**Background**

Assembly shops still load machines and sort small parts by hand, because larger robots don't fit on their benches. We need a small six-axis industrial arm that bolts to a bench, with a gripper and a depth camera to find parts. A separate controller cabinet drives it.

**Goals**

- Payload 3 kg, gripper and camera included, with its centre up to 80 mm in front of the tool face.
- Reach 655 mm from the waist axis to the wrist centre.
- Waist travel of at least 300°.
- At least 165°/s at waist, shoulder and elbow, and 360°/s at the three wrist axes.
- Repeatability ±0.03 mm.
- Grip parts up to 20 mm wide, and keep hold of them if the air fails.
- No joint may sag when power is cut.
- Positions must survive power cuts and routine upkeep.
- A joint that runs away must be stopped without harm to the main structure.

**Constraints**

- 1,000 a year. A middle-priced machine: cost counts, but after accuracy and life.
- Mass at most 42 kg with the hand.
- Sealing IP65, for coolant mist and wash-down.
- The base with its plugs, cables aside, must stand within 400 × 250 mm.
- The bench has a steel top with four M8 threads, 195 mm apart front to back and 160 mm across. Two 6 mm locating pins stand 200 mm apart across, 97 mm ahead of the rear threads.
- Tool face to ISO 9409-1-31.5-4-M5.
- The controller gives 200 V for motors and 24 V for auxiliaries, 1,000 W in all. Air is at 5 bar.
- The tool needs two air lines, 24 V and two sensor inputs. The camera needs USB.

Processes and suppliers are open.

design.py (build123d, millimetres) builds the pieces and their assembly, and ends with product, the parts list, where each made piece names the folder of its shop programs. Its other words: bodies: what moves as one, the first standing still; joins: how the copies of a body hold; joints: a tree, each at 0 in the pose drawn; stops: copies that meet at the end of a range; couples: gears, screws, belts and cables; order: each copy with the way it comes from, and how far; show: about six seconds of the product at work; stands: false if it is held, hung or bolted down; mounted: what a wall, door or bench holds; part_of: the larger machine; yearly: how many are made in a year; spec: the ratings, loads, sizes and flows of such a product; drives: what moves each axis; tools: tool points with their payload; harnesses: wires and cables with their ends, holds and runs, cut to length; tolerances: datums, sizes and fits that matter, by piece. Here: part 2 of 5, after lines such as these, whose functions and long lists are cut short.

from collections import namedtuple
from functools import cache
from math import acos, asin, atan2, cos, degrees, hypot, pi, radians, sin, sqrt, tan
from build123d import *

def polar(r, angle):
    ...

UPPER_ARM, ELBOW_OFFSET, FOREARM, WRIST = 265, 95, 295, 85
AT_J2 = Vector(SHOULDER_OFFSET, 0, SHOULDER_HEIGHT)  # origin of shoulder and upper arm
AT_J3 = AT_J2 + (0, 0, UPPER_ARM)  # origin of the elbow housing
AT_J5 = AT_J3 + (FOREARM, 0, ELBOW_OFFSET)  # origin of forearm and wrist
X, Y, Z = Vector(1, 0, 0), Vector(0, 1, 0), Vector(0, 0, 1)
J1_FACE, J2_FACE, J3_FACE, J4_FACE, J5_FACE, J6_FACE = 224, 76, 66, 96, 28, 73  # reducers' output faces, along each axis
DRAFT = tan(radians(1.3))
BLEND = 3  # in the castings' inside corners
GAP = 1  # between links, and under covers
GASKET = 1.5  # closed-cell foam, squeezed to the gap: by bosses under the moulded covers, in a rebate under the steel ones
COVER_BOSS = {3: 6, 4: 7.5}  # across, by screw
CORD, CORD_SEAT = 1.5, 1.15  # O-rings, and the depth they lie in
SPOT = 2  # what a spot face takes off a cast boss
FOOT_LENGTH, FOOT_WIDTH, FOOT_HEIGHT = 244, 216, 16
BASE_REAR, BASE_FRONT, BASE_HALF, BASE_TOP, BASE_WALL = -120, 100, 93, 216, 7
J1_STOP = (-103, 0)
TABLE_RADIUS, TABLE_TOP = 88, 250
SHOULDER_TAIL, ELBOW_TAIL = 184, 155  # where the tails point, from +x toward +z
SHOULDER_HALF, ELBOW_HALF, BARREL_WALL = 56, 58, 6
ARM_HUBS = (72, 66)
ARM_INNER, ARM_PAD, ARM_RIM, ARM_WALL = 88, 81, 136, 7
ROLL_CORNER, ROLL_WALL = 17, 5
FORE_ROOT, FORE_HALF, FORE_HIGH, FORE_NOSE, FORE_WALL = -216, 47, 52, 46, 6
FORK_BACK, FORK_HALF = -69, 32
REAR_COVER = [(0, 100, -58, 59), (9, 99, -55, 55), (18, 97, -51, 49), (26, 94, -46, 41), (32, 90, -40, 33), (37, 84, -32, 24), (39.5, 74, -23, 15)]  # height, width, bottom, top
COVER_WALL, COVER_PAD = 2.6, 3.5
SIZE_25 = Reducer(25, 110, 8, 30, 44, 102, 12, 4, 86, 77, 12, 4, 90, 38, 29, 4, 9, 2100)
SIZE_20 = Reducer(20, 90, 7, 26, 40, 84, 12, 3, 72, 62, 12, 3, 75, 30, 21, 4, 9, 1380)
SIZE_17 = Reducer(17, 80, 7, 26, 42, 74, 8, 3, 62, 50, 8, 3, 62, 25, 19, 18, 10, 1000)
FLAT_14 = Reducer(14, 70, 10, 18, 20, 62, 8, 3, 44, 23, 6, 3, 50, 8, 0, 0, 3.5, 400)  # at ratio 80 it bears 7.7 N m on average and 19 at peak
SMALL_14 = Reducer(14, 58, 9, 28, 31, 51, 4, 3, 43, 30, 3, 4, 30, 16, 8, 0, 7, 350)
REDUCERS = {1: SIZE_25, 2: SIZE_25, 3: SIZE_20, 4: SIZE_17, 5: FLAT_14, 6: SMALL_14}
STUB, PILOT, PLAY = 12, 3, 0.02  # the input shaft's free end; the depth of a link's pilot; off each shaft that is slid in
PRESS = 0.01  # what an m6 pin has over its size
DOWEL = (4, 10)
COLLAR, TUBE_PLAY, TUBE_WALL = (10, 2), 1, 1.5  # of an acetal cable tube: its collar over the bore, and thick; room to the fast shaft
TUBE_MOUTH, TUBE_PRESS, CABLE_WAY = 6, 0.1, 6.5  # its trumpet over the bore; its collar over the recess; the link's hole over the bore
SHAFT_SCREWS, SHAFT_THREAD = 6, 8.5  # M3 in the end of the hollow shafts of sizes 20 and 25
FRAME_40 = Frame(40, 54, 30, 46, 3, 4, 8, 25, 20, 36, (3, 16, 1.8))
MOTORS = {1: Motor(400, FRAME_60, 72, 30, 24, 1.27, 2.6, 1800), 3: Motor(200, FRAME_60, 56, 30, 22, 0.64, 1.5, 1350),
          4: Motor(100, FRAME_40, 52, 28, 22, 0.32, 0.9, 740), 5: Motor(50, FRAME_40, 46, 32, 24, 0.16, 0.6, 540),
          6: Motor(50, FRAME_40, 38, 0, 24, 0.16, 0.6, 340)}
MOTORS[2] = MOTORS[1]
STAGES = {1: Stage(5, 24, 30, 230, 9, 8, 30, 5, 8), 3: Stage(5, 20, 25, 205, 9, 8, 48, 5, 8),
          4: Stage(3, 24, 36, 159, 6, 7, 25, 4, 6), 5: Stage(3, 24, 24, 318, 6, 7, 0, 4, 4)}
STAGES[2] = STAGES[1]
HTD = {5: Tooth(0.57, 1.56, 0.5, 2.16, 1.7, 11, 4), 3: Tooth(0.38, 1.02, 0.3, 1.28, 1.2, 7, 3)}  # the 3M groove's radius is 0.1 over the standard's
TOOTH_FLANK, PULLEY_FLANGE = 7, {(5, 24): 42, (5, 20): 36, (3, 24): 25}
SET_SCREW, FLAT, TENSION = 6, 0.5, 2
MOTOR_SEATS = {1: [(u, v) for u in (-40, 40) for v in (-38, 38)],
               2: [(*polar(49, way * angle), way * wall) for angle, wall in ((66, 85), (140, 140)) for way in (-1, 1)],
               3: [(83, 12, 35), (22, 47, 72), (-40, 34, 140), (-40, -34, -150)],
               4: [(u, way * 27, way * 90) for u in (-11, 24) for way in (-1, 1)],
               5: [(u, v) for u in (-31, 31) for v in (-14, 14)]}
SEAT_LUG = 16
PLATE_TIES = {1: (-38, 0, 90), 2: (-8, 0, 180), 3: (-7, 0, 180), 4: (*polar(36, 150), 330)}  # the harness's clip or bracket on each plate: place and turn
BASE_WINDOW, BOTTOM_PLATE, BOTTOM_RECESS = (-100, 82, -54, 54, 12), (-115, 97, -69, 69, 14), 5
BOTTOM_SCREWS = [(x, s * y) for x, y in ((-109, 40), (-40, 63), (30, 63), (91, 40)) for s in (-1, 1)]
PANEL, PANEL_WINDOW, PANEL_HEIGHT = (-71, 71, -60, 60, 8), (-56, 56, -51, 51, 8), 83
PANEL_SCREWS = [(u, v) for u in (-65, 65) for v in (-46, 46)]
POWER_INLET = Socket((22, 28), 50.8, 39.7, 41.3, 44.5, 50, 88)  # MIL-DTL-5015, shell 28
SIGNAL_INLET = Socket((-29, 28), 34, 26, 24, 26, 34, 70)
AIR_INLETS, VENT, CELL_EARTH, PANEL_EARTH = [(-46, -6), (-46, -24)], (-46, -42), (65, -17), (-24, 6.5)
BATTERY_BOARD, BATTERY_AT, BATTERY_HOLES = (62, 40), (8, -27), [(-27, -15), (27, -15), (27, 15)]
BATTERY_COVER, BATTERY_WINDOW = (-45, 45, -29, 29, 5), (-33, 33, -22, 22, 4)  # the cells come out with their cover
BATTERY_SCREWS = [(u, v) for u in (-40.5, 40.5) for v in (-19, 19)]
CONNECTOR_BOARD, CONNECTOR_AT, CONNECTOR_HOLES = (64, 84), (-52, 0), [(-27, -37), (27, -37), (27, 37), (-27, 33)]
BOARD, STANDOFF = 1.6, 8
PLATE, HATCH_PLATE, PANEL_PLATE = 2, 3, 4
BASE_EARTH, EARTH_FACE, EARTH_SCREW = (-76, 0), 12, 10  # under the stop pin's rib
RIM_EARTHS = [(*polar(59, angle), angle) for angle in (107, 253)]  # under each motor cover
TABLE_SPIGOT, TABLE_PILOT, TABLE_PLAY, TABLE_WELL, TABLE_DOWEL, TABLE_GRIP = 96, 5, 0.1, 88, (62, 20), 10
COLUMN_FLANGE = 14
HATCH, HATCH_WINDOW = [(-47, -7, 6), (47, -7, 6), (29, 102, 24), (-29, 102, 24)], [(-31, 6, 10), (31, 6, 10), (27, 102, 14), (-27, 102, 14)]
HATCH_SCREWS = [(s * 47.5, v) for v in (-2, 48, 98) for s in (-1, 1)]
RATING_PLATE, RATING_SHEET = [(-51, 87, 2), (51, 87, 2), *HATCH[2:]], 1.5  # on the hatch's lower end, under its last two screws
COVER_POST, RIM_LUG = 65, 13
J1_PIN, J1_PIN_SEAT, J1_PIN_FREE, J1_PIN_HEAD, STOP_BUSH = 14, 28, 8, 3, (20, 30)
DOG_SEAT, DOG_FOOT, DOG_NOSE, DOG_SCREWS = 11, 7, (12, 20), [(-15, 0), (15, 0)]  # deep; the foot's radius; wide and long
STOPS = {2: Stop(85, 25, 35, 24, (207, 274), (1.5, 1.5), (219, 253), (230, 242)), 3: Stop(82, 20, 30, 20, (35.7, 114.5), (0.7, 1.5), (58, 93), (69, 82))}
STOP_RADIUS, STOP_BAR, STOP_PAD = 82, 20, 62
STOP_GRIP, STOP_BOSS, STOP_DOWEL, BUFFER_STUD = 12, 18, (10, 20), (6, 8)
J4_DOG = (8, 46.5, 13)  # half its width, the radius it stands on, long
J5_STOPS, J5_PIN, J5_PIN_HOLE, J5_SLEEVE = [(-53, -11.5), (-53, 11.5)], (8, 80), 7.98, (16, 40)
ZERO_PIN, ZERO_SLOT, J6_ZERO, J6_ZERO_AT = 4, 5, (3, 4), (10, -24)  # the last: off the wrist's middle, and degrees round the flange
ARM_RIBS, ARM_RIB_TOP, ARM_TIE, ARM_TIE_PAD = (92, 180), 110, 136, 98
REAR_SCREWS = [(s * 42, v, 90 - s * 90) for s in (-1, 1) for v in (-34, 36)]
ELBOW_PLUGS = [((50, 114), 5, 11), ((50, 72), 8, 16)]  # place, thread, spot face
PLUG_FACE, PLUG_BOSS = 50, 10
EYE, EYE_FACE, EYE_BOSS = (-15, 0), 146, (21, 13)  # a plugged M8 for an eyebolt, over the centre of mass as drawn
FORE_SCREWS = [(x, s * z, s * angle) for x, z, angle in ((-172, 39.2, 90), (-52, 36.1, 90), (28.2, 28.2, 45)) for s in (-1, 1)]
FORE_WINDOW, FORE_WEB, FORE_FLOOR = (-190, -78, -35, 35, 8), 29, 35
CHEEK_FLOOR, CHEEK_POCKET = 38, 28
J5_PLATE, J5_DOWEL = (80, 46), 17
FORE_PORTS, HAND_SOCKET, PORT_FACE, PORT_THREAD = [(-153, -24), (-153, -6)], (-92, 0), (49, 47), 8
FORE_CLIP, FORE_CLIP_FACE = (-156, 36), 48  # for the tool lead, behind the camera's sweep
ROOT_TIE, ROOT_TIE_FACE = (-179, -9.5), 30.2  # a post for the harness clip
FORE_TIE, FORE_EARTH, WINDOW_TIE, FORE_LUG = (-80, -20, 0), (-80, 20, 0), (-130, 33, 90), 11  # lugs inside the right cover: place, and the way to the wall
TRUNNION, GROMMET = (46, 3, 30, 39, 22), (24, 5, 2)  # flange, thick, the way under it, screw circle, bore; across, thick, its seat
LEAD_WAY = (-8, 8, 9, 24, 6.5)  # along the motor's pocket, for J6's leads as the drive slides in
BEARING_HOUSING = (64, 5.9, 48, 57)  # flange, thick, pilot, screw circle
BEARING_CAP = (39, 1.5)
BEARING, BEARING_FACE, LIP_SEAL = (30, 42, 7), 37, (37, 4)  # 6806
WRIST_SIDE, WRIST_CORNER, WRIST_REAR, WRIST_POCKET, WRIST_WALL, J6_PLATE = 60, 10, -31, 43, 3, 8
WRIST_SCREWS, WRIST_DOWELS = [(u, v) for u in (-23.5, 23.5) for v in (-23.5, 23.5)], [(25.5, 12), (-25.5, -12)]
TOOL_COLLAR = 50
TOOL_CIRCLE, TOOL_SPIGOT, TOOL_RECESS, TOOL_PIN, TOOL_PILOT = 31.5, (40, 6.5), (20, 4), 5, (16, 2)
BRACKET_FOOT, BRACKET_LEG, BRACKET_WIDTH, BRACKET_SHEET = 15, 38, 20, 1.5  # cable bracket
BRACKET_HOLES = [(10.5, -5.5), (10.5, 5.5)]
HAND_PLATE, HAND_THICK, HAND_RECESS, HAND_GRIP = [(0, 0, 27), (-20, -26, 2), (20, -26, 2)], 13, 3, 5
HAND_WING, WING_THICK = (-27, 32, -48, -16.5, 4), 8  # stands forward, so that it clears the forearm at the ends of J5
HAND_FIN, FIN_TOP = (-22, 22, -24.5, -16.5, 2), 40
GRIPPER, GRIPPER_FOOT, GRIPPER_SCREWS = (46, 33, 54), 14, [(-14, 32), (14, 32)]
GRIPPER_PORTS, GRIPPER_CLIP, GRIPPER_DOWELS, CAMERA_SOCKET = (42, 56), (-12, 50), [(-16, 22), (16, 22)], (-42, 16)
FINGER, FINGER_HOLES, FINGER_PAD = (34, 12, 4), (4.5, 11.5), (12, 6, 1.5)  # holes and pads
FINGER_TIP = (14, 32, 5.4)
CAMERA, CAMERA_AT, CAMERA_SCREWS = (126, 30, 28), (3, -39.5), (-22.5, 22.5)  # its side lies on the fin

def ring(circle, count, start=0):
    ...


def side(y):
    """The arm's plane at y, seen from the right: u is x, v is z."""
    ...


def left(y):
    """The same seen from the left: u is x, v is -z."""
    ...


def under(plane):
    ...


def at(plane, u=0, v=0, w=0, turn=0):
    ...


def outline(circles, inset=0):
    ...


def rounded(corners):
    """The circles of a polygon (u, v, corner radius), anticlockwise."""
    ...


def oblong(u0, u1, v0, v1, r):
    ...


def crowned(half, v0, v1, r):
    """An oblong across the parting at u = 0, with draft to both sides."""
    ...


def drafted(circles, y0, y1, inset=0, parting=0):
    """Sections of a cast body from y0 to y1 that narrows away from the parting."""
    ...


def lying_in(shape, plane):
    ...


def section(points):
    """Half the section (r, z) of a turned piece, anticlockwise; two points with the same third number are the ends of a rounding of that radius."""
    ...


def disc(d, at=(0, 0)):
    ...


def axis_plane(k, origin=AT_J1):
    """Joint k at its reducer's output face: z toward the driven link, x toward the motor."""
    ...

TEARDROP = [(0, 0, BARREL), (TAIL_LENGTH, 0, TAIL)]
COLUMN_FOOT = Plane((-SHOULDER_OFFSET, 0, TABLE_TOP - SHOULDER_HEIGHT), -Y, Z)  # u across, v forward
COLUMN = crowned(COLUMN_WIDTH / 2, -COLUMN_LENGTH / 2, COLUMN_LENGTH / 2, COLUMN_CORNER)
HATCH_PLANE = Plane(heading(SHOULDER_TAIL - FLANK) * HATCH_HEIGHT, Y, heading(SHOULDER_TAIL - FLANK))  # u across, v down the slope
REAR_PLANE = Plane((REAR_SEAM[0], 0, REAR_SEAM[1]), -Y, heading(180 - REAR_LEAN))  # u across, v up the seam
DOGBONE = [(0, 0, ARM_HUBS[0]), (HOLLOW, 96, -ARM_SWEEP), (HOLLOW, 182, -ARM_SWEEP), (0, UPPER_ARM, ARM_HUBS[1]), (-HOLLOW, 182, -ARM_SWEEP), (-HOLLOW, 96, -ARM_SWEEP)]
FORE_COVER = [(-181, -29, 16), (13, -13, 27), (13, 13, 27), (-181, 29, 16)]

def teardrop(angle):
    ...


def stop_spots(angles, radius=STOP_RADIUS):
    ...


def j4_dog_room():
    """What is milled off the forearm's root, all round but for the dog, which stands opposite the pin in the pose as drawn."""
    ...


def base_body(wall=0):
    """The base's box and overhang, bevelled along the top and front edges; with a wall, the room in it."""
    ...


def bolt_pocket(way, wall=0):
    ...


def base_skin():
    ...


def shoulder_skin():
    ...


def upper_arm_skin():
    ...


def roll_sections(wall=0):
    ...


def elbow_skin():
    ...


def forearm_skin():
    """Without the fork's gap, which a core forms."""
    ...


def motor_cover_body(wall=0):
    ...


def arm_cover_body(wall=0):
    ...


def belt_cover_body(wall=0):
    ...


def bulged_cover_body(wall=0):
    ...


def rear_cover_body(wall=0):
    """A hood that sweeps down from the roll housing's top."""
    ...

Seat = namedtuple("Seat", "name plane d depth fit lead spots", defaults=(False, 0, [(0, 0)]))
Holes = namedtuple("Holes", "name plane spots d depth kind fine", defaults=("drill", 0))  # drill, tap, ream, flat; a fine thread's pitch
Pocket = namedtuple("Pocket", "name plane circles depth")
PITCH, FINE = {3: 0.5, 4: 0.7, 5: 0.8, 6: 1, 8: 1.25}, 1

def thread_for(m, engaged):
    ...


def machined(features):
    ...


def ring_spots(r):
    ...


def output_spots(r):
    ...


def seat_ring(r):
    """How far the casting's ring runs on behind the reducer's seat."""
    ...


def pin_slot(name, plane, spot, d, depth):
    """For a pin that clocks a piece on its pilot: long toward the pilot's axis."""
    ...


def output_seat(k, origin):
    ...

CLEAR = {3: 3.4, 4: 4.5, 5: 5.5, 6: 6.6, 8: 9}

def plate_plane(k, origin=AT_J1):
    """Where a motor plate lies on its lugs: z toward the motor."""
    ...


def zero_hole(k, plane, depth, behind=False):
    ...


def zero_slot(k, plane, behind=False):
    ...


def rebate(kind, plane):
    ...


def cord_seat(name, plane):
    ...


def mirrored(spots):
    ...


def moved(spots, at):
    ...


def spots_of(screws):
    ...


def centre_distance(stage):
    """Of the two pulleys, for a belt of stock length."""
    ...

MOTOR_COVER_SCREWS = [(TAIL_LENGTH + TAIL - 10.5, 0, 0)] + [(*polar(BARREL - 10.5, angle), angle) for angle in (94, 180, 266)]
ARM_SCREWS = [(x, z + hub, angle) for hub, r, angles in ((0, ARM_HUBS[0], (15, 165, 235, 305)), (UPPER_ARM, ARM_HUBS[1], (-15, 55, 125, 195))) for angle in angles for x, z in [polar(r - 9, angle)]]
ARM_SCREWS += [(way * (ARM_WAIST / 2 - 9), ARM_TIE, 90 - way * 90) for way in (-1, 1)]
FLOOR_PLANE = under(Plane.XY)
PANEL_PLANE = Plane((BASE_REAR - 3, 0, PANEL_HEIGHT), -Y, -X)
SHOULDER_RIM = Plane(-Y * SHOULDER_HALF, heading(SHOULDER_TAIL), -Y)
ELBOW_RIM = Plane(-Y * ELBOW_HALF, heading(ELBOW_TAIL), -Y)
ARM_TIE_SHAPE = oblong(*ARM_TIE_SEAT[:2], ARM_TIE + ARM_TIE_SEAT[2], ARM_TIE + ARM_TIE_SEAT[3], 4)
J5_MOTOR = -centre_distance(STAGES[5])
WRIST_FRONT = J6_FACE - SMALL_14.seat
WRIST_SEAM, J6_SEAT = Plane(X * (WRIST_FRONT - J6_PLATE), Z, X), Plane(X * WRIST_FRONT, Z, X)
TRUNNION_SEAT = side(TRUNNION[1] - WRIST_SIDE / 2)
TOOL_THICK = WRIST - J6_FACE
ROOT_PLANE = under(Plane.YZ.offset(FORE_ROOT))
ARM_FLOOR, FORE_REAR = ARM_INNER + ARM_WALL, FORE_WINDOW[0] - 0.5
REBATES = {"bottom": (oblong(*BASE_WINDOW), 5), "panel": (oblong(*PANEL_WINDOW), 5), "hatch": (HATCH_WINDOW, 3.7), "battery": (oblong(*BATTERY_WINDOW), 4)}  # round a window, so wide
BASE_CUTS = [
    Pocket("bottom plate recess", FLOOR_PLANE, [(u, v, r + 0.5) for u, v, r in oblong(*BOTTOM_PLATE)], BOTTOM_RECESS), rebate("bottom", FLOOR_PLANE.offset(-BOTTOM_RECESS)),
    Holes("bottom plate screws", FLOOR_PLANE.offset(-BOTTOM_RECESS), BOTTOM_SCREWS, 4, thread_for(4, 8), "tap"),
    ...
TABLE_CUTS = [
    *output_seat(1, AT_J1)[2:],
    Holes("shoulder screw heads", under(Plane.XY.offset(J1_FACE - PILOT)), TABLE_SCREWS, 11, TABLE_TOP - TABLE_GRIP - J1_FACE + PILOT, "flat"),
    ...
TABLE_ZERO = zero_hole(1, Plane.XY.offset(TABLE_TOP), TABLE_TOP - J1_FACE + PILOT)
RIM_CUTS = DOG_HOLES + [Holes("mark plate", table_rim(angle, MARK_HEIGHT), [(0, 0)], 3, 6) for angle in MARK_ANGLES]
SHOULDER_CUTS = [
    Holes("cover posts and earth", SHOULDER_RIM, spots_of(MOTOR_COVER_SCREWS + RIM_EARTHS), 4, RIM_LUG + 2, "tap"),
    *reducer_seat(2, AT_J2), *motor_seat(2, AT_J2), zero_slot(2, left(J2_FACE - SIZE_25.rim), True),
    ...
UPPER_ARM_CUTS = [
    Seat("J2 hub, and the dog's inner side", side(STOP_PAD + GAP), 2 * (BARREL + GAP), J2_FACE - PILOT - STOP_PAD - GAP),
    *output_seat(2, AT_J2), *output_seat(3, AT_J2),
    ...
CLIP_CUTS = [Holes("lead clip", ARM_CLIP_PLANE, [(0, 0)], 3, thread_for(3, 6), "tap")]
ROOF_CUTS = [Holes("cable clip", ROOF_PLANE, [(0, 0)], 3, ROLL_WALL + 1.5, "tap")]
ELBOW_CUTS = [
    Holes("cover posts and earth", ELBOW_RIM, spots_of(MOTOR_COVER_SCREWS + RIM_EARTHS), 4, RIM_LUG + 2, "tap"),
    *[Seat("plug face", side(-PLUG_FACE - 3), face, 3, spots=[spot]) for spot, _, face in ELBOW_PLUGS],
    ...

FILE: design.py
FOREARM_CUTS = [
    Seat("skirt", ROOT_PLANE, SIZE_17.d + 3, SIZE_17.rim - GAP - PILOT), *output_seat(4, AT_J5),
    Pocket("room round the J4 stop dog", ROOT_PLANE, j4_dog_room(), J4_DOG[2]),
    zero_hole(4, ROOT_PLANE, FORE_REAR - FORE_ROOT + 1, True), zero_hole(5, side(-FORE_HALF), FORE_HALF - FORK_HALF),
    Seat("J5 reducer seat", left(FORE_HALF), FLAT_14.d, FORE_HALF - CHEEK_FLOOR, True, 0.5),
    Seat("J5 output way", left(CHEEK_FLOOR), FLAT_14.out + 2, CHEEK_FLOOR - FORK_HALF + 1), cord_seat("cheek", left(CHEEK_FLOOR)),
    Holes("J5 reducer screws", left(CHEEK_FLOOR), ring_spots(FLAT_14), 3, 7.5, "tap"),
    Pocket("J5 motor plate seat", left(FORE_FLOOR + SPOT), oblong(J5_MOTOR - 44, J5_MOTOR + 44, -27, 27, 9), SPOT),
    Holes("J5 motor plate screws", left(FORE_FLOOR), moved(MOTOR_SEATS[5], (J5_MOTOR, 0)), 4, 9, "tap"),
    Seat("bearing housing face", side(-FORE_HALF), BEARING_HOUSING[0] + 0.6, FORE_HALF - CHEEK_FLOOR),
    Seat("bearing housing pilot", side(-CHEEK_FLOOR), BEARING_HOUSING[2], CHEEK_FLOOR - FORK_HALF + 1, True), cord_seat("cheek", side(-CHEEK_FLOOR)),
    Holes("bearing housing screws", side(-CHEEK_FLOOR), ring(BEARING_HOUSING[3], 4, 45), 3, 7.5, "tap"),
    Holes("J5 stop pins", side(-J5_PIN[1] / 2), J5_STOPS, J5_PIN_HOLE, J5_PIN[1] + 1, "ream"),
    Seat("tie post and earth faces", side(-CHEEK_FLOOR - SPOT), EARTH_FACE + 1, SPOT, spots=spots_of([FORE_TIE, FORE_EARTH])),
    Holes("root post face", side(FORE_WEB - 0.5), [ROOT_TIE], 11, ROOT_TIE_FACE - FORE_WEB + 0.5, "flat"),
    Holes("root post", left(FORE_FLOOR + SPOT), mirrored([ROOT_TIE]), 4, 9.5, "tap"),
    Holes("tie post", side(-CHEEK_FLOOR), [FORE_TIE[:2]], 3, FORE_LUG, "tap"), Holes("earth screw", side(-CHEEK_FLOOR), [FORE_EARTH[:2]], 4, FORE_LUG, "tap"),
    Holes("encoder lead's clip", side(-FORE_HALF), [WINDOW_TIE[:2]], 3, thread_for(3, 6), "tap"),
    *[Holes("cover screws", plane, spots_of(FORE_SCREWS), 3, thread_for(3, 5.5), "tap") for plane in (left(FORE_HALF), side(-FORE_HALF))],
    Seat("lead clip's face", Plane.XY.offset(FORE_CLIP_FACE + 3), 28, 3, spots=[FORE_CLIP]), Holes("lead clip", Plane.XY.offset(FORE_CLIP_FACE), [FORE_CLIP], 4, thread_for(4, 8), "tap"),
    *[feature for spots, z in zip((FORE_PORTS, [HAND_SOCKET]), PORT_FACE)
      for feature in (Seat("port face", Plane.XY.offset(z + 3), 14, 3, spots=spots), Holes("ports", Plane.XY.offset(z), spots, 8, PORT_THREAD + 3, "tap", FINE))]]
WRIST_CUTS = [
    Pocket("motor pocket", WRIST_SEAM, oblong(*[way * WRIST_POCKET / 2 for way in (-1, 1, -1, 1)], 6.5), WRIST_SEAM.origin.X - WRIST_REAR - WRIST_WALL),
    Pocket("way for the leads", WRIST_SEAM, oblong(*LEAD_WAY), WRIST_SEAM.origin.X),
    Holes("J6 motor plate screws", WRIST_SEAM, WRIST_SCREWS, 4, thread_for(4, 8), "tap"),
    Holes("J6 motor plate dowels", WRIST_SEAM, WRIST_DOWELS, DOWEL[0], DOWEL[1] / 2, "ream"),
    Seat("J5 output pilot", left(WRIST_SIDE / 2), FLAT_14.out, WRIST_SIDE / 2 - J5_FACE, True, 0.3),
    Holes("J5 output screws", left(J5_FACE), output_spots(FLAT_14), CLEAR[3], 7),
    pin_slot("J5 dowel", left(J5_FACE), (-J5_DOWEL, 0), DOWEL[0], DOWEL[1] / 2 + 0.3),
    Seat("trunnion pilot", side(-WRIST_SIDE / 2), TRUNNION[0], TRUNNION[1], True, 0.3),
    Seat("cable way", TRUNNION_SEAT, TRUNNION[2], 6.5), cord_seat("trunnion", TRUNNION_SEAT),
    Holes("trunnion screws", TRUNNION_SEAT, ring(TRUNNION[3], 4, 45), 3, 7, "tap"), zero_slot(5, side(-WRIST_SIDE / 2)),
    Holes("J5 output screw heads", side(WRIST_POCKET / 2), output_spots(FLAT_14), 6, J5_FACE - FLAT_14.wall - WRIST_POCKET / 2, "flat")]
J6_PLATE_CUTS = [
    Seat("J6 pilot", J6_SEAT, SMALL_14.cover, J6_PLATE + 1, True, 0.5),
    Holes("J6 reducer screws", J6_SEAT, ring_spots(SMALL_14), 3, J6_PLATE + 1, "tap"),
    Holes("J6 motor screw heads", J6_SEAT, ring(FRAME_40.circle, 4, 45), 6, 3.5, "flat"),
    Holes("J6 motor screws", J6_SEAT.offset(-3.5), ring(FRAME_40.circle, 4, 45), CLEAR[3], 5.5),
    Holes("wrist screws", J6_SEAT, WRIST_SCREWS, CLEAR[4], J6_PLATE + 1), Holes("dowels", J6_SEAT, WRIST_DOWELS, DOWEL[0] + PLAY, J6_PLATE + 1, "ream")]
J6_ZERO_CUTS = [Holes("J6 zero", plane, [(0, 0)], *J6_ZERO, "ream")  # in the motor plate, and in the flange
                for plane in (Plane((WRIST_FRONT - J6_PLATE / 2, J6_ZERO_AT[0], WRIST_SIDE / 2), X, Z),
                              Plane((*polar(TOOL_COLLAR / 2, J6_ZERO_AT[1]), (TOOL_THICK - TOOL_SPIGOT[1]) / 2), Z, (*polar(1, J6_ZERO_AT[1]), 0)))]
TOOL_CUTS = [
    Holes("tool screws", Plane.XY.offset(TOOL_THICK), ring(TOOL_CIRCLE, 4, 45), 5, 8.4, "tap"),
    pin_slot("J6 dowel", FLOOR_PLANE, (TOOL_CIRCLE / 2, 0), TOOL_PIN, DOWEL[1] / 2 + 0.5),
    Holes("tool pin", Plane.XY.offset(TOOL_THICK), [(TOOL_CIRCLE / 2, 0)], TOOL_PIN, TOOL_THICK + 0.5, "ream"),
    Holes("J6 output screw heads", Plane.XY.offset(TOOL_THICK), output_spots(SMALL_14), 7.5, TOOL_THICK - SMALL_14.wall, "flat"),
    Holes("J6 output screws", Plane.XY.offset(SMALL_14.wall), output_spots(SMALL_14), CLEAR[4], SMALL_14.wall + 1)]
CAMERA_SPOTS = mirrored(moved([(u, 0) for u in CAMERA_SCREWS], CAMERA_AT))
HAND_CUTS = [
    Seat("flange pilot", under(Plane.XY.offset(-HAND_RECESS)), TOOL_SPIGOT[0], HAND_RECESS, True, 0.5),
    pin_slot("flange pin", under(Plane.XY), (TOOL_CIRCLE / 2, 0), TOOL_PIN, 5),
    Holes("flange screw heads", Plane.XY.offset(HAND_THICK), ring(TOOL_CIRCLE, 4, 45), 9.5, HAND_THICK - HAND_GRIP, "flat"),
    Holes("flange screws", under(Plane.XY), ring(TOOL_CIRCLE, 4, 45), CLEAR[5], HAND_GRIP + 1),
    Holes("camera screw heads", under(Plane.XY.offset(HAND_THICK)), CAMERA_SPOTS, 7.5, WING_THICK / 2, "flat"),
    Holes("camera screws", under(Plane.XY.offset(HAND_THICK)), CAMERA_SPOTS, CLEAR[4], WING_THICK + 1),
    Holes("gripper screws", left(HAND_FIN[3]), mirrored(GRIPPER_SCREWS), 4, 10, "tap"),
    Holes("gripper dowels", left(HAND_FIN[3]), mirrored(GRIPPER_DOWELS), DOWEL[0], DOWEL[1] / 2, "ream")]


# ---------------------------------------------------------------- castings


def lug(u, v, angle, r):
    """A boss at u, v that runs outward into the wall."""
    du, dv = polar(30, angle)
    return [(u, v, r), (u + du, v + dv, r)]


def motor_lugs(k, origin):
    with BuildPart() as lugs:
        for seat in MOTOR_SEATS[k]:
            extrude(plate_plane(k, origin).offset(SPOT) * outline(lug(*seat, STAGES[k].m + 2)), -SEAT_LUG)
    return lugs.part


def stop_bosses(k):
    with BuildPart() as bosses:
        for spot in stop_spots(STOPS[k].dowels + STOPS[k].screws):
            extrude(side(STOP_PAD) * disc(STOP_BAR, spot), STOP_BOSS)
    return bosses.part


@cache
def base_outer():
    with BuildPart() as outer:
        add(base_skin())
        pad = crowned(PANEL[1] + 2, PANEL[2] - 3, PANEL[3] + 3, 10)
        extrude(PANEL_PLANE * outline(pad), -7)
    return outer.part


@cache
def base_room():
    r, j1 = SIZE_25, axis_plane(1)
    with BuildPart() as room:
        add(base_body(BASE_WALL))
        split(bisect_by=Plane.XY.offset(FOOT_HEIGHT + 2))
        extrude(Plane.XY.offset(-1) * outline(oblong(*BASE_WINDOW)), FOOT_HEIGHT + 4)
        for way in (-1, 1):
            loft(bolt_pocket(way, BASE_WALL), ruled=True, mode=Mode.SUBTRACT)
        extrude(PANEL_PLANE.offset(1) * outline(oblong(*PANEL_WINDOW)), -16)
        loft([j1.offset(-r.length) * disc(r.d + 12), j1 * disc(r.d + 24)], mode=Mode.SUBTRACT)
        extrude(Plane.XY.offset(BASE_TOP) * outline([(*J1_STOP, J1_PIN), (-r.d / 2 - 3, 0, 8)]), -J1_PIN_FREE - J1_PIN_SEAT - BASE_WALL, mode=Mode.SUBTRACT)
        for spot in MOTOR_SEATS[1]:
            loft([plate_plane(1).offset(h) * disc(d, spot) for h, d in ((SPOT, 15), (-STAGES[1].gap - 8, 18))], mode=Mode.SUBTRACT)
        for angle in (45, 135, 225, 315):  # ribs from the reducer's ring to the walls
            extrude(Plane.XY.offset(BASE_TOP) * outline([(*polar(r.d / 2 + 4, angle), 3), (*polar(130, angle), 3)]), -32, mode=Mode.SUBTRACT)
    return room.part


def make_base():
    with BuildPart() as base:
        add(base_outer())
        add(base_room(), mode=Mode.SUBTRACT)
        add(machined(BASE_CUTS), mode=Mode.SUBTRACT)
    return base.part


@cache
def shoulder_room():
    ring_face = J2_FACE - SIZE_25.length
    with BuildPart() as room:
        extrude(COLUMN_FOOT.offset(COLUMN_FLANGE + 2) * outline(COLUMN, BARREL_WALL), 110)
        fillet(room.edges().group_by(Axis.Z)[0], BLEND)
        split(bisect_by=HATCH_PLANE.offset(-10), keep=Keep.BOTTOM)
        extrude(left(ring_face) * disc(SIZE_25.d + 18), 40, mode=Mode.SUBTRACT)
        loft(drafted(teardrop(SHOULDER_TAIL), -SHOULDER_HALF - 3, ring_face, BARREL_WALL), ruled=True)
        for way in (-1, 1):  # ledges under the hatch's screws
            extrude(HATCH_PLANE * outline(oblong(*sorted((way * 40, way * 51)), -8, 104, 3)), -8.5, mode=Mode.SUBTRACT)
        add([motor_lugs(2, AT_J2), stop_bosses(2)], mode=Mode.SUBTRACT)
        for screw in MOTOR_COVER_SCREWS + RIM_EARTHS:
            extrude(SHOULDER_RIM.offset(4) * outline(lug(*screw, 6)), -RIM_LUG - 4, mode=Mode.SUBTRACT)
        extrude(HATCH_PLANE.offset(1) * outline(HATCH_WINDOW), -13)
        extrude(COLUMN_FOOT.offset(-1) * disc(TABLE_WELL), COLUMN_FLANGE + 30)
    return room.part


def make_shoulder():
    with BuildPart() as shoulder:
        add(shoulder_skin())
        add(shoulder_room(), mode=Mode.SUBTRACT)
        add(machined(SHOULDER_CUTS), mode=Mode.SUBTRACT)
    return shoulder.part


@cache
def upper_arm_room():
    """Open toward the cover."""
    floor, mouth = ARM_FLOOR, ARM_RIM + 4
    with BuildPart() as room:
        loft([side(floor) * outline(DOGBONE, ARM_WALL + 1.5), side(mouth) * outline(DOGBONE, ARM_WALL)], ruled=True)
        fillet(lying_in(room, side(floor)), 3)
        for k, z, hub, face in zip((2, 3), (0, UPPER_ARM), ARM_HUBS, (J2_FACE, J3_FACE)):
            loft([side(face + REDUCERS[k].wall + 2) * disc(2 * hub - 36, (0, z)), side(floor + 1) * disc(2 * hub - 33, (0, z))])
            fillet(lying_in(room, side(face + REDUCERS[k].wall + 2)), BLEND)
        for screw in ARM_SCREWS:
            loft([side(y) * outline(lug(*screw, r)) for y, r in ((floor - 1, 6.8), (mouth + 1, 5.3))], ruled=True, mode=Mode.SUBTRACT)
        for z in ARM_RIBS:
            loft([side(y) * outline([(-60, z, r), (60, z, r)]) for y, r in ((floor - 1, 3.2), (ARM_RIB_TOP, 2.5))], ruled=True, mode=Mode.SUBTRACT)
        loft([side(y) * outline(ARM_TIE_SHAPE, inset) for y, inset in ((floor - 1, -1), (ARM_TIE_PAD, 0))], ruled=True, mode=Mode.SUBTRACT)
    return room.part


def make_upper_arm():
    with BuildPart() as arm:
        add(upper_arm_skin())
        add(upper_arm_room(), mode=Mode.SUBTRACT)
        add(machined(UPPER_ARM_CUTS + CLIP_CUTS), mode=Mode.SUBTRACT)
    return arm.part


@cache
def elbow_room():
    j3, j4 = axis_plane(3, AT_J3), axis_plane(4, AT_J3)
    with BuildPart() as room:
        loft(roll_sections(ROLL_WALL), ruled=True)
        split(bisect_by=j4.offset(-SIZE_17.seat - seat_ring(SIZE_17)), keep=Keep.BOTTOM)
        fillet(room.edges().group_by(Axis.X)[-1], BLEND)
        split(bisect_by=REAR_PLANE.offset(1), keep=Keep.BOTTOM)
        loft(drafted(teardrop(ELBOW_TAIL), -ELBOW_HALF - 3, ELBOW_HALF - 9, BARREL_WALL), ruled=True)
        extrude(j3.offset(-SIZE_20.seat - seat_ring(SIZE_20)) * disc(SIZE_20.d + 14), 40, mode=Mode.SUBTRACT)
        for spot, m, _ in ELBOW_PLUGS:
            extrude(side(PLUG_BOSS - PLUG_FACE) * outline(lug(*spot, 0, m + 1)), PLUG_BOSS, mode=Mode.SUBTRACT)
        add([motor_lugs(3, AT_J3), motor_lugs(4, AT_J3), stop_bosses(3)], mode=Mode.SUBTRACT)
        extrude(Plane.XY.offset(EYE_FACE) * disc(EYE_BOSS[0], EYE), -EYE_BOSS[1], mode=Mode.SUBTRACT)
        for plane, screws in ((ELBOW_RIM, MOTOR_COVER_SCREWS + RIM_EARTHS), (REAR_PLANE, REAR_SCREWS)):
            for screw in screws:
                extrude(plane.offset(4) * outline(lug(*screw, 6)), -RIM_LUG - 4, mode=Mode.SUBTRACT)
    return room.part


def make_elbow_housing():
    with BuildPart() as elbow:
        add(elbow_skin())
        add(elbow_room(), mode=Mode.SUBTRACT)
        add(machined(ELBOW_CUTS + ROOF_CUTS), mode=Mode.SUBTRACT)
    return elbow.part


FORE_SCREW_FACE = J4_FACE - FOREARM + SIZE_17.wall
FORE_SCREW_PAD = oblong(-28.5, 27.5, -27.5, 27.5, 10)
FORK = oblong(FORK_BACK, FORE_NOSE + 20, -FORK_HALF, FORK_HALF, 3)
FORK_PLUG = 56
CHEEK = [(FORE_WINDOW[1] - 10, 0, CHEEK_POCKET), (0, 0, CHEEK_POCKET)]


@cache
def forearm_room():
    rear, front = FORE_REAR, FORK_BACK - FORE_WALL
    with BuildPart() as room:
        extrude(side(FORE_WEB) * outline(rounded([(rear, -45, 5), (front, -41.5, 5), (front, 41.5, 5), (rear, 45, 5)])), FORE_WEB + FORE_HALF - 10)
        extrude(side(-FORE_HALF + 11) * outline(oblong(*FORE_WINDOW)), 12)
        for y, spot in ((CHEEK_FLOOR + SPOT, FORE_TIE), (CHEEK_FLOOR + SPOT, FORE_EARTH), (FORE_HALF + 1, WINDOW_TIE)):
            extrude(side(-y) * outline(lug(*spot, EARTH_FACE / 2)), -FORE_LUG, mode=Mode.SUBTRACT)
        extrude(left(FORE_FLOOR + 2) * outline(oblong(*FORE_WINDOW)), 11)
        extrude(left(FORE_WEB - 1) * outline(oblong(J5_MOTOR - 24, J5_MOTOR + 24, -22.5, 22.5, 4)), 12)
        for plane in (left(CHEEK_FLOOR + 2), side(-CHEEK_FLOOR - 2)):
            extrude(plane * outline(CHEEK), FORE_HALF - CHEEK_FLOOR - 1)
        extrude(outline(FORK), FORE_HIGH + 1, both=True)
        extrude(Plane.YZ.offset(FORK_BACK + 1) * disc(FORK_PLUG), -FORE_WALL - 2)
        extrude(Plane.YZ.offset(FORE_SCREW_FACE) * outline(FORE_SCREW_PAD), -3, mode=Mode.SUBTRACT)
        for spots, z in zip((FORE_PORTS, [HAND_SOCKET]), PORT_FACE):
            for spot in spots:
                extrude(Plane.XY.offset(z - PORT_THREAD) * disc(16, spot), PORT_THREAD, mode=Mode.SUBTRACT)
    return room.part


def make_forearm():
    with BuildPart() as forearm:
        add(forearm_skin())
        add(forearm_room(), mode=Mode.SUBTRACT)
        add(machined(FOREARM_CUTS), mode=Mode.SUBTRACT)
    return forearm.part


WRIST_OUTLINE = oblong(*[way * WRIST_SIDE / 2 for way in (-1, 1, -1, 1)], WRIST_CORNER)


def make_wrist_housing():
    with BuildPart() as wrist:
        extrude(WRIST_SEAM * outline(WRIST_OUTLINE), WRIST_REAR - WRIST_SEAM.origin.X)
        add(machined(WRIST_CUTS), mode=Mode.SUBTRACT)
    return wrist.part


def make_j6_motor_plate():
    with BuildPart() as front:
        extrude(WRIST_SEAM * outline(WRIST_OUTLINE), J6_PLATE)
        add(machined(J6_PLATE_CUTS + J6_ZERO_CUTS[:1]), mode=Mode.SUBTRACT)
    return front.part


# ---------------------------------------------------------------- stops


def buffer_seats(k):
    """A stop bar lies on z = 0 about its joint's axis, seen from the left."""
    stop = STOPS[k]
    return [Plane((*polar(stop.radius, -angle), stop.thick / 2), (*polar(1, -angle), 0), (*polar(1, turn - angle), 0)) for angle, turn in zip(stop.ends[::-1], (-90, 90))]


def stop_bar_outline(k, r=2):
    (inner0, outer0), (inner1, outer1) = [[(*tuple(at(seat, way * (STOPS[k].buffer / 2 - r), 0, -r).origin)[:2], r) for way in (-1, 1)] for seat in buffer_seats(k)]
    return [outer0, (0, 0, STOP_RADIUS + STOP_BAR / 2), outer1, inner1, (0, 0, STOP_BAR / 2 - STOP_RADIUS), inner0]

def stop_bar_cuts(k):
    stop = STOPS[k]
    return [Holes("screw heads", Plane.XY.offset(stop.thick), mirrored(stop_spots(stop.screws)), 14, stop.thick - STOP_GRIP, "flat"),
            Holes("screws", FLOOR_PLANE, stop_spots(stop.screws), CLEAR[8], STOP_GRIP + 1),
            Holes("dowels", FLOOR_PLANE, stop_spots(stop.dowels), STOP_DOWEL[0] + PLAY, STOP_DOWEL[1] / 2 + 1, "ream"),
            *[Holes("buffer", seat, [(0, 0)], BUFFER_STUD[0], thread_for(*BUFFER_STUD), "tap") for seat in buffer_seats(k)]]


def make_stop_bar(k):
    with BuildPart() as bar:
        extrude(outline(stop_bar_outline(k)), STOPS[k].thick)
        add(machined(stop_bar_cuts(k)), mode=Mode.SUBTRACT)
    return bar.part


DOG_OUTLINE = [(*spot, DOG_FOOT) for spot in DOG_SCREWS]
NOSE_OUTLINE = oblong(-DOG_NOSE[0] / 2, DOG_NOSE[0] / 2, -DOG_FOOT, DOG_FOOT, 1)
DOG_CUTS = [Holes("screw heads", Plane.XY.offset(DOG_SEAT), DOG_SCREWS, 10.5, 6, "flat"), Holes("screws", FLOOR_PLANE, DOG_SCREWS, CLEAR[6], DOG_SEAT - 5)]


def make_stop_dog():
    with BuildPart() as dog:
        extrude(outline(DOG_OUTLINE), DOG_SEAT)
        extrude(outline(NOSE_OUTLINE), DOG_SEAT + DOG_NOSE[1])
        add(machined(DOG_CUTS), mode=Mode.SUBTRACT)
    return dog.part


# ---------------------------------------------------------------- moulded covers and their gaskets

Cover = namedtuple("Cover", "body screws m post", defaults=(0,))
COVERS = {"motor": Cover(motor_cover_body, MOTOR_COVER_SCREWS, 4, COVER_POST - GAP), "arm": Cover(arm_cover_body, ARM_SCREWS, 4),
          "rear": Cover(rear_cover_body, REAR_SCREWS, 4), "belt": Cover(belt_cover_body, FORE_SCREWS, 3), "bulged": Cover(bulged_cover_body, FORE_SCREWS, 3)}


@cache
def cover_forms(kind):
    """A cover's outside with its screw pockets and holes, and the room in it with the bosses."""
    body, screws, m, post = COVERS[kind]
    r, reach = m * 0.9 + 0.7, 42
    with BuildPart() as outside:
        add(body())
        for u, v, angle in screws:
            floor = Plane.XY.offset(post + COVER_PAD)
            loft([floor.offset(h) * (disc(2 * (r + h * DRAFT), (u, v)) if post else outline(lug(u, v, angle, r + h * DRAFT))) for h in (0, reach)], ruled=True, mode=Mode.SUBTRACT)
            if not post:
                extrude(disc(COVER_BOSS[m], (u, v)), -GAP, taper=5)
            extrude(floor * disc(CLEAR[m] + 0.2, (u, v)), -COVER_PAD - GAP, mode=Mode.SUBTRACT)
    with BuildPart() as room:
        add(body(COVER_WALL))
        for screw in screws:
            loft([Plane.XY.offset(post + h) * outline(lug(*screw, r + 2 + h * DRAFT)) for h in (0 if post else -1, reach)], ruled=True, mode=Mode.SUBTRACT)
    return outside.part, room.part


def make_cover(kind):
    outside, room = cover_forms(kind)
    with BuildPart() as cover:
        add(outside)
        add(room, mode=Mode.SUBTRACT)
    return cover.part


REAR_RIM = oblong(-REAR_COVER[0][1] / 2, REAR_COVER[0][1] / 2, *REAR_COVER[0][2:], ROLL_CORNER)
Gasket = namedtuple("Gasket", "outer inset inner inner_inset spots hole")
GASKETS = {"motor": Gasket(TEARDROP, 1.2, TEARDROP, 7, spots_of(MOTOR_COVER_SCREWS), 8.6), "arm": Gasket(DOGBONE, 1.2, DOGBONE, 7, spots_of(ARM_SCREWS), COVER_BOSS[4]),
           "rear": Gasket(REAR_RIM, 0, REAR_RIM, 4.5, spots_of(REAR_SCREWS), COVER_BOSS[4]), "side": Gasket(FORE_COVER, 0.2, FORE_COVER, 4.2, spots_of(FORE_SCREWS), COVER_BOSS[3]),
           **{kind: Gasket(window, 0.2 - width, window, 0, [], 0) for kind, (window, width) in REBATES.items()}}


def make_gasket(kind):
    g = GASKETS[kind]
    with BuildPart() as gasket:
        with BuildSketch():
            add(outline(g.outer, g.inset))
            add(outline(g.inner, g.inner_inset), mode=Mode.SUBTRACT)
            for spot in g.spots:
                with Locations(spot):
                    Circle(g.hole / 2 + 3.1)
                    Circle(g.hole / 2, mode=Mode.SUBTRACT)
        extrude(amount=GASKET)
    return gasket.part


# ---------------------------------------------------------------- sheet metal and boards


def square(side_length):
    return ring(side_length * sqrt(2), 4, 45)


def through(name, thickness, spots, d, kind="tap", fine=0):
    return Holes(name, Plane.XY.offset(thickness), spots, d, thickness + 2.5, kind, fine)


def plate(circles, thickness, holes=(), slots=(), cuts=()):
    """A flat piece: holes and slots are (spots, diameter), cut with the outline; cuts are machined after."""
    with BuildPart() as flat:
        with BuildSketch():
            add(outline(circles))
            for spots, d in holes:
                with Locations(*spots):
                    Circle(d / 2, mode=Mode.SUBTRACT)
            for spots, d in slots:
                with Locations(*spots):
                    SlotCenterToCenter(2 * TENSION, d, mode=Mode.SUBTRACT)
        extrude(amount=thickness)
        if cuts:
            add(machined(cuts), mode=Mode.SUBTRACT)
    return flat.part


CLINCH_HOLE = 4.2
BOTTOM_CUTS = [through("standoffs", PLATE, moved(mirrored(CONNECTOR_HOLES), CONNECTOR_AT), CLINCH_HOLE, "drill")]
BATTERY_CUTS = [through("standoffs", PLATE, mirrored(BATTERY_HOLES), CLINCH_HOLE, "drill")]
PANEL_CUTS = [through("socket screws", PANEL_PLATE, [spot for s in (POWER_INLET, SIGNAL_INLET) for spot in moved(square(s.holes), s.at)], 3),
              through("battery cover screws", PANEL_PLATE, moved(BATTERY_SCREWS, BATTERY_AT), 3), through("earth screw", PANEL_PLATE, [PANEL_EARTH], 4),
              through("air inlets", PANEL_PLATE, AIR_INLETS, 10, fine=FINE), through("vent", PANEL_PLATE, [VENT], 8, fine=FINE)]
BATTERY_REBATE = rebate("battery", at(Plane.XY, *BATTERY_AT, PANEL_PLATE))


def make_bottom_plate():
    return plate(oblong(*BOTTOM_PLATE), PLATE, [(BOTTOM_SCREWS, CLEAR[4])], cuts=BOTTOM_CUTS)


def make_connector_panel():
    window = Pocket("battery window", BATTERY_REBATE.plane, oblong(*BATTERY_WINDOW), PANEL_PLATE)
    holes = [([*PANEL_SCREWS, CELL_EARTH], CLEAR[4]), *[([s.at], s.back + 0.5) for s in (POWER_INLET, SIGNAL_INLET)]]
    return plate(oblong(*PANEL), PANEL_PLATE, holes, cuts=[window, BATTERY_REBATE, *PANEL_CUTS])


def make_battery_cover():
    return plate(oblong(*BATTERY_COVER), PLATE, [(BATTERY_SCREWS, CLEAR[3])], cuts=BATTERY_CUTS)


def make_shoulder_hatch():
    return plate(HATCH, HATCH_PLATE, [(HATCH_SCREWS, CLEAR[3])])


def make_rating_plate():
    return plate(RATING_PLATE, RATING_SHEET, [(HATCH_SCREWS[-2:], CLEAR[3])])


def make_bearing_cap():
    with BuildPart() as cap:
        with BuildSketch():
            Circle(BEARING_HOUSING[0] / 2)
            Circle(BEARING_CAP[0] / 2, mode=Mode.SUBTRACT)
            with PolarLocations(BEARING_HOUSING[3] / 2, 4, 45):
                Circle(CLEAR[3] / 2, mode=Mode.SUBTRACT)
        extrude(amount=BEARING_CAP[1])
    return cap.part


def plate_tie(k, plane):
    u, v, turn = PLATE_TIES[k]
    return at(plane, u, v, STAGES[k].plate, turn)


def motor_plate_cuts(k):
    stage, frame = STAGES[k], MOTORS[k].frame
    at = (0 if k == 5 else centre_distance(stage), 0)
    cuts = [Seat("motor pilot", Plane.XY.offset(stage.plate), frame.pilot, stage.plate + 0.5, True, 0.3, [at]), through("motor screws", stage.plate, moved(ring(frame.circle, 4, 45), at), frame.m)]
    spots, m = ([(0, 0)], 4) if k == 1 else (BRACKET_HOLES, 3)
    return cuts + ([Holes("harness hold", plate_tie(k, Plane.XY), spots, m, stage.plate + 2.5, "tap")] if k in PLATE_TIES else [])


def make_motor_plate(k):
    """The motor stands on the top face. The plate slides on its slots to tension the belt."""
    stage, half, c = STAGES[k], MOTORS[k].frame.side / 2, centre_distance(STAGES[k])
    slots = [(spots_of(MOTOR_SEATS[k]), CLEAR[stage.m] + 0.2)]
    if k == 5:
        return plate(oblong(-J5_PLATE[0] / 2, J5_PLATE[0] / 2, -J5_PLATE[1] / 2, J5_PLATE[1] / 2, 6), stage.plate, slots=slots, cuts=motor_plate_cuts(k))
    circles = [(c + half - 4, way * (half - 4), 5) for way in (-1, 1)] + [(*spot, stage.m + 4) for spot in spots_of(MOTOR_SEATS[k])]
    if k == 4:
        circles.append((*tuple(at(plate_tie(k, Plane.XY), BRACKET_HOLES[0][0]).origin)[:2], BRACKET_WIDTH / 2))
    circles.sort(key=lambda circle: atan2(circle[1], circle[0] - c / 2))
    return plate(circles, stage.plate, [([(0, 0)], REDUCERS[k].bore + 2 * TENSION - TUBE_PLAY)], slots, motor_plate_cuts(k))


BRACKET_NECK = (8, 12, BRACKET_LEG - 5)


def make_cable_bracket():
    t, (neck, low, high) = BRACKET_SHEET, BRACKET_NECK
    with BuildPart() as bracket:
        with BuildSketch(Plane.XZ) as angle:
            Polygon((0, 0), (BRACKET_FOOT, 0), (BRACKET_FOOT, t), (t, t), (t, BRACKET_LEG), (0, BRACKET_LEG), align=None)
            fillet(angle.vertices().sort_by_distance((t, t))[0], t)
            fillet(angle.vertices().sort_by_distance((0, 0))[0], 2 * t)
        extrude(amount=BRACKET_WIDTH / 2, both=True)
        for way in (-1, 1):
            extrude(Plane.YZ * outline(oblong(*sorted((way * neck / 2, way * BRACKET_WIDTH)), low, high, 2)), t, mode=Mode.SUBTRACT)
        with Locations(*BRACKET_HOLES):
            Hole(CLEAR[3] / 2)
    return bracket.part


def board_outline(size):
    return oblong(-size[0] / 2, size[0] / 2, -size[1] / 2, size[1] / 2, 3)


def make_battery_board():
    return plate(board_outline(BATTERY_BOARD), BOARD, [(BATTERY_HOLES, 3.2)])


def make_connector_board():
    return plate(board_outline(CONNECTOR_BOARD), BOARD, [(CONNECTOR_HOLES, 3.2)])


# ---------------------------------------------------------------- turned pieces

# outside and inside: (r, z) with z rising
Turned = namedtuple("Turned", "outside inside")


def turned(shape, cuts=()):
    inside = shape.inside or [(0, shape.outside[0][1]), (0, shape.outside[-1][1])]
    with BuildPart() as piece:
        revolve(section(shape.outside + inside[::-1]), Axis.Z)
        if cuts:
            add(machined(cuts), mode=Mode.SUBTRACT)
    return piece.part


def turntable_shape():
    r, low, top, spigot = SIZE_25, J1_FACE - PILOT, TABLE_TOP + TABLE_PILOT, (TABLE_SPIGOT - TABLE_PLAY) / 2
    way, floor = (r.bore + CABLE_WAY) / 2, J1_FACE + r.wall
    return Turned([(TABLE_RADIUS - 1, low), (TABLE_RADIUS, low + 1), (TABLE_RADIUS, TABLE_TOP - 5), (TABLE_RADIUS - 5, TABLE_TOP), (spigot, TABLE_TOP), (spigot, top - 0.5), (spigot - 0.5, top)],
                  [(r.out / 2 + 0.5, low), (r.out / 2, low + 0.5), (r.out / 2, J1_FACE), (way + 0.5, J1_FACE), (way, J1_FACE + 0.5), (way, floor - 0.5), (way + 0.5, floor), (TABLE_WELL / 2, floor), (TABLE_WELL / 2, top)])


def make_turntable():
    return turned(turntable_shape(), [*TABLE_CUTS, *RIM_CUTS, TABLE_ZERO])


Pulley = namedtuple("Pulley", "tooth teeth tip face hub_d hub bore way flange")


def pulley(k, on_motor):
    """The motor's pulley is a stock one with two flanges, and brings the belt along; the reducer's has a lead-in for it."""
    stage, r = STAGES[k], REDUCERS[k]
    tooth, teeth = HTD[stage.pitch], stage.small if on_motor else stage.large
    tip = round(teeth * stage.pitch / pi - 2 * tooth.cord, 2)
    if on_motor:
        return Pulley(tooth, teeth, tip, tooth.face, 2 * int(tip / 2), stage.hub, MOTORS[k].frame.shaft, 0, PULLEY_FLANGE[stage.pitch, teeth])
    if k == 5:
        return Pulley(tooth, teeth, tip, tooth.face, 19, 5.5, r.shaft, 0, 0)
    return Pulley(tooth, teeth, tip, tooth.face + 1, r.shaft + (4 if k < 4 else 12), stage.gap - 2.5 - stage.hub - tooth.face, r.shaft, r.bore - 0.5, 0)


def pulley_teeth(p):
    """The circles of the toothed outline: each groove's round root between two rounded corners."""
    t, flank = p.tooth, radians(TOOTH_FLANK)
    corner, root = p.tip / 2 - t.corner, p.tip / 2 - t.depth + t.root
    half = degrees(flank + asin((t.root + t.corner - root * sin(flank)) / corner))
    return [(*polar(radius, 360 * n / p.teeth + turn), r) for n in range(p.teeth) for radius, turn, r in ((corner, -half, t.corner), (root, 0, -t.root), (corner, half, t.corner))]


def pulley_shape(p):
    top, bore, hub, blank, lead = p.hub + p.face, p.bore / 2, p.hub_d / 2, p.tip / 2 + 0.1, p.tooth.depth / 2
    if p.flange:
        rim = [(hub, p.hub - 1), (p.flange / 2, p.hub - 1), (p.flange / 2, p.hub), (blank, p.hub), (blank, top), (p.flange / 2, top), (p.flange / 2, top + 1)]
    else:
        rim = [(hub, p.hub), (blank, p.hub), (blank, top - lead), (blank - lead, top)]
    end = [(bore, STUB - 1), (p.way / 2, STUB - 1), (p.way / 2, top)] if p.way else [(bore, rim[-1][1])]
    return Turned([(hub - 0.4, 0), (hub, 0.4), *rim], [(bore + 0.4, 0), (bore, 0.4), *end])


def shaft_spots(r):
    return ring((r.shaft + r.bore) / 2, SHAFT_SCREWS)


def pulley_cuts(k, on_motor):
    """Screws into the hollow shaft's end; else a set screw on the key, or two on flats."""
    p = pulley(k, on_motor)
    if k < 4 and not on_motor:
        return [Holes("shaft screws", Plane.XY.offset(p.hub + p.face), shaft_spots(REDUCERS[k]), 3.2, p.hub + p.face - STUB + 1.5)]
    return [Holes("set screw", Plane(way * (p.hub_d / 2) + Z * ((p.hub - on_motor) / 2), Z, way), [(0, 0)], p.tooth.set_screw, (p.hub_d - p.bore) / 2 + 2, "tap") for way in ([X] if on_motor else [X, Y])]


def keyway(frame, z0, z1):
    wide, _, deep = frame.key
    with BuildPart() as way:
        with Locations((0, 0, z0)):
            Box(frame.shaft / 2 - deep + wide + 0.2, wide, z1 - z0, align=(Align.MIN, Align.CENTER, Align.MIN))
    return way.part


def make_pulley(k, on_motor):
    p = pulley(k, on_motor)
    with BuildPart() as wheel:
        add(turned(pulley_shape(p), pulley_cuts(k, on_motor)))
        with BuildSketch(Plane.XY.offset(p.hub)):
            Circle(p.tip)
            add(outline(pulley_teeth(p)), mode=Mode.SUBTRACT)
        extrude(amount=p.face, mode=Mode.SUBTRACT)
        if on_motor:
            add(keyway(MOTORS[k].frame, 0, p.hub + p.face + 1), mode=Mode.SUBTRACT)
    return wheel.part


def tube_shape(k):
    """It lines the whole way through the joint: rounded at the motor plate, a trumpet in the driven link. Its collar is pressed into the output, under the link."""
    r, stage = REDUCERS[k], STAGES[k]
    outer, collar, mouth = r.bore / 2 - TUBE_PLAY, (r.bore + COLLAR[0] + TUBE_PRESS) / 2, (r.bore + TUBE_MOUTH) / 2
    inner, end, top = outer - TUBE_WALL, -r.length - stage.gap - stage.plate - 1, r.wall + SPOT + 1
    lip, flare = TUBE_WALL - 0.3, mouth - inner - 0.5
    return Turned([(outer, end), (outer, -COLLAR[1]), (collar - 0.3, -COLLAR[1]), (collar, 0.3 - COLLAR[1]), (collar, -0.1), (mouth, -0.1), (mouth, top - 0.3), (mouth - 0.3, top)],
                  [(inner + lip, end, lip), (inner, end + lip, lip), (inner, top - flare, flare), (inner + flare, top, flare)])


def make_cable_tube(k):
    return turned(tube_shape(k))


def trunnion_shape():
    """The bearing's inner ring floats on it: the reducer's bearing locates the wrist."""
    (flange, thick, _, _, bore), (grommet, _, seat) = TRUNNION, GROMMET
    pilot, journal, end = (flange - PLAY) / 2, (BEARING[0] - PLAY) / 2, BEARING_FACE + BEARING[2] + 1 + TRUNNION_SEAT.origin.Y
    return Turned([(pilot - 0.4, 0), (pilot, 0.4), (pilot, thick), (journal, thick), (journal, end - 1), (journal - 0.5, end)],
                  [(bore / 2 + 0.5, 0), (bore / 2, 0.5), (bore / 2, seat), (grommet / 2, seat), (grommet / 2, end - 1), (grommet / 2 + 1, end)])


TRUNNION_CUTS = [Holes("screws", FLOOR_PLANE, ring(TRUNNION[3], 4, 45), CLEAR[3], TRUNNION[1] + 1)]


def make_trunnion():
    return turned(trunnion_shape(), TRUNNION_CUTS)


def bearing_housing_shape():
    """On the cheek's face, z outward: the lip seal toward the wrist, the bearing behind it."""
    flange, top, pilot = BEARING_HOUSING[0] / 2, BEARING_HOUSING[1], (BEARING_HOUSING[2] - PLAY) / 2
    floor, seal, seat = BEARING_FACE - CHEEK_FLOOR, LIP_SEAL[0] / 2, (BEARING[1] - PRESS) / 2
    low = floor - LIP_SEAL[1] - 0.5
    return Turned([(pilot - 0.5, low), (pilot, low + 0.5), (pilot, 0), (flange, 0), (flange, top - 0.3), (flange - 0.3, top)],
                  [(seal + 0.5, low), (seal, low + 0.5), (seal, floor - 0.5), (seat - 1.5, floor - 0.5), (seat - 1.5, floor), (seat, floor), (seat, top - 0.5), (seat + 0.5, top)])


BEARING_HOUSING_CUTS = [Holes("screws", FLOOR_PLANE, ring(BEARING_HOUSING[3], 4, 45), CLEAR[3], BEARING_HOUSING[1] + 1)]


def make_bearing_housing():
    return turned(bearing_housing_shape(), BEARING_HOUSING_CUTS)


def tool_flange_shape():
    pilot, spigot, step, recess = (TOOL_PILOT[0] - PLAY) / 2, (TOOL_SPIGOT[0] - PLAY) / 2, TOOL_THICK - TOOL_SPIGOT[1], TOOL_RECESS[0] / 2
    collar = TOOL_COLLAR / 2
    return Turned([(0, -TOOL_PILOT[1]), (pilot - 0.4, -TOOL_PILOT[1]), (pilot, 0.4 - TOOL_PILOT[1]), (pilot, 0), (collar, 0), (collar, step - 0.3), (collar - 0.3, step), (spigot, step), (spigot, TOOL_THICK - 0.5), (spigot - 0.5, TOOL_THICK)],
                  [(0, TOOL_THICK - TOOL_RECESS[1]), (recess, TOOL_THICK - TOOL_RECESS[1]), (recess, TOOL_THICK - 0.3), (recess + 0.3, TOOL_THICK)])


def make_tool_flange():
    return turned(tool_flange_shape(), TOOL_CUTS + J6_ZERO_CUTS[1:])


def j1_pin_shape():
    r, head, top = J1_PIN / 2 + 2 * PRESS, STOP_BUSH[0] / 2 - 1, STOP_BUSH[1] + J1_PIN_HEAD
    return Turned([(r - 0.5, -J1_PIN_SEAT), (r, 1 - J1_PIN_SEAT), (r, STOP_BUSH[1]), (head, STOP_BUSH[1]), (head, top - 1), (head - 1, top)], [])


def make_j1_stop_pin():
    return turned(j1_pin_shape())


# ---------------------------------------------------------------- the hand's made pieces


def make_hand_bracket():
    with BuildPart() as bracket:
        extrude(Plane.XY.offset(-HAND_RECESS) * outline(HAND_PLATE), HAND_THICK + HAND_RECESS)
        extrude(outline(oblong(*HAND_FIN)), FIN_TOP)
        extrude(Plane.XY.offset(HAND_THICK) * outline(oblong(*HAND_WING)), WING_THICK)
        add(machined(HAND_CUTS), mode=Mode.SUBTRACT)
    return bracket.part


TIP_START = FINGER[0] - FINGER_TIP[0]
FINGER_SIDE = [(FINGER[0], FINGER_TIP[1] / 2, 1.5), (TIP_START, FINGER_TIP[1] / 2, 1.5), (TIP_START - 7, FINGER[1] / 2, 6), (0, FINGER[1] / 2, 1.5)]
FINGER_OUTLINE = rounded(FINGER_SIDE + [(u, -v, r) for u, v, r in FINGER_SIDE[::-1]])
FINGER_CUTS = [Holes("screws", Plane.XY.offset(FINGER[2]), [(u, 0) for u in FINGER_HOLES], CLEAR[3], FINGER[2] + 1)]


def make_finger():
    """Its shank lies on the jaw's outer face, at z = 0."""
    with BuildPart() as finger:
        extrude(outline(FINGER_OUTLINE), -FINGER_TIP[2])
        split(bisect_by=Plane.YZ.offset(TIP_START))
        extrude(outline(FINGER_OUTLINE), FINGER[2])
        add(machined(FINGER_CUTS), mode=Mode.SUBTRACT)
    return finger.part


# ---------------------------------------------------------------- bought parts

BOTTOM, TOP = (Align.CENTER, Align.CENTER, Align.MIN), (Align.CENTER, Align.CENTER, Align.MAX)
CAP_HEAD = {3: (5.5, 2.5), 4: (7, 3), 5: (8.5, 4), 6: (10, 5), 8: (13, 6)}  # ISO 4762: head, key
BUTTON_HEAD = {3: (5.7, 1.65, 2), 4: (7.6, 2.2, 2.5), 5: (9.5, 2.75, 3), 8: (14, 4.4, 5)}  # ISO 7380: head, height, key
POST_HEX = {3: (5.5, 5, 6), 4: (7, 7, 10)}  # across flats, stud, thread


def rod(d, z0, z1, at=(0, 0)):
    with BuildPart() as solid:
        with Locations((*at, z0)):
            Cylinder(d / 2, z1 - z0, align=BOTTOM)
    return solid.part


def hexagon(flats, z):
    with BuildSketch(Plane.XY.offset(z)) as sketch:
        RegularPolygon(flats / 2, 6, major_radius=False)
    return sketch.sketch


def thread(m, spots, z0, z1, male=False, fine=0):
    return [{"male": male, "d": m, "pitch": fine or PITCH[m], "from": [u, v, z0], "to": [u, v, z1]} for u, v in spots]


def threads_of(cuts):
    return [{"male": False, "d": cut.d, "pitch": PITCH[cut.d], "from": list(cut.plane.origin), "to": list(cut.plane.offset(-cut.depth).origin)} for cut in cuts]


def make_screw(m, length):
    head, key = CAP_HEAD[m]
    with BuildPart() as screw:
        revolve(section([(0, -length), (m / 2, -length), (m / 2, 0), (head / 2, 0), (head / 2, m * 0.9), (head / 2 - m * 0.1, m), (0, m)]), Axis.Z)
        extrude(hexagon(key, m), -m * 0.55, mode=Mode.SUBTRACT)
    return screw.part


def make_button_screw(m, length):
    head, high, key = BUTTON_HEAD[m]
    with BuildPart() as screw:
        with BuildSketch(Plane.XZ):
            with BuildLine():
                Polyline((key * 0.65, high), (0, high), (0, -length), (m / 2, -length), (m / 2, 0), (head / 2, 0), (head / 2, high * 0.15))
                RadiusArc((head / 2, high * 0.15), (key * 0.65, high), -head * 0.6)
            make_face()
        revolve(axis=Axis.Z)
        extrude(hexagon(key, high), -high * 0.7, mode=Mode.SUBTRACT)
    return screw.part


def make_set_screw(m):
    with BuildPart() as screw:
        Cylinder(m / 2, SET_SCREW, align=TOP)
        extrude(hexagon(m / 2, 0), -2, mode=Mode.SUBTRACT)
    return screw.part


def make_pin(d, length):
    with BuildPart() as pin:
        Cylinder(d / 2, length, align=BOTTOM)
        chamfer(pin.edges().filter_by(GeomType.CIRCLE), 0.4)
    return pin.part


def make_bush(outer, inner, length):
    with BuildPart() as bush:
        Cylinder(outer / 2, length, align=BOTTOM)
        Hole(inner / 2)
    return bush.part


def make_o_ring(bore):
    with BuildPart() as o_ring:
        Torus((bore + CORD) / 2, CORD / 2)
    return o_ring.part


def make_lip_seal():
    shaft, outer, wide = BEARING[0] / 2, LIP_SEAL[0] / 2 + 0.05, LIP_SEAL[1]
    with BuildPart() as seal:
        revolve(section([(shaft + 0.5, 0), (outer, 0), (outer, wide), (outer - 1, wide), (outer - 1, 1), (shaft + 1.4, 1), (shaft + 0.8, wide - 0.5), (shaft - 0.2, wide - 1)]), Axis.Z)
    return seal.part
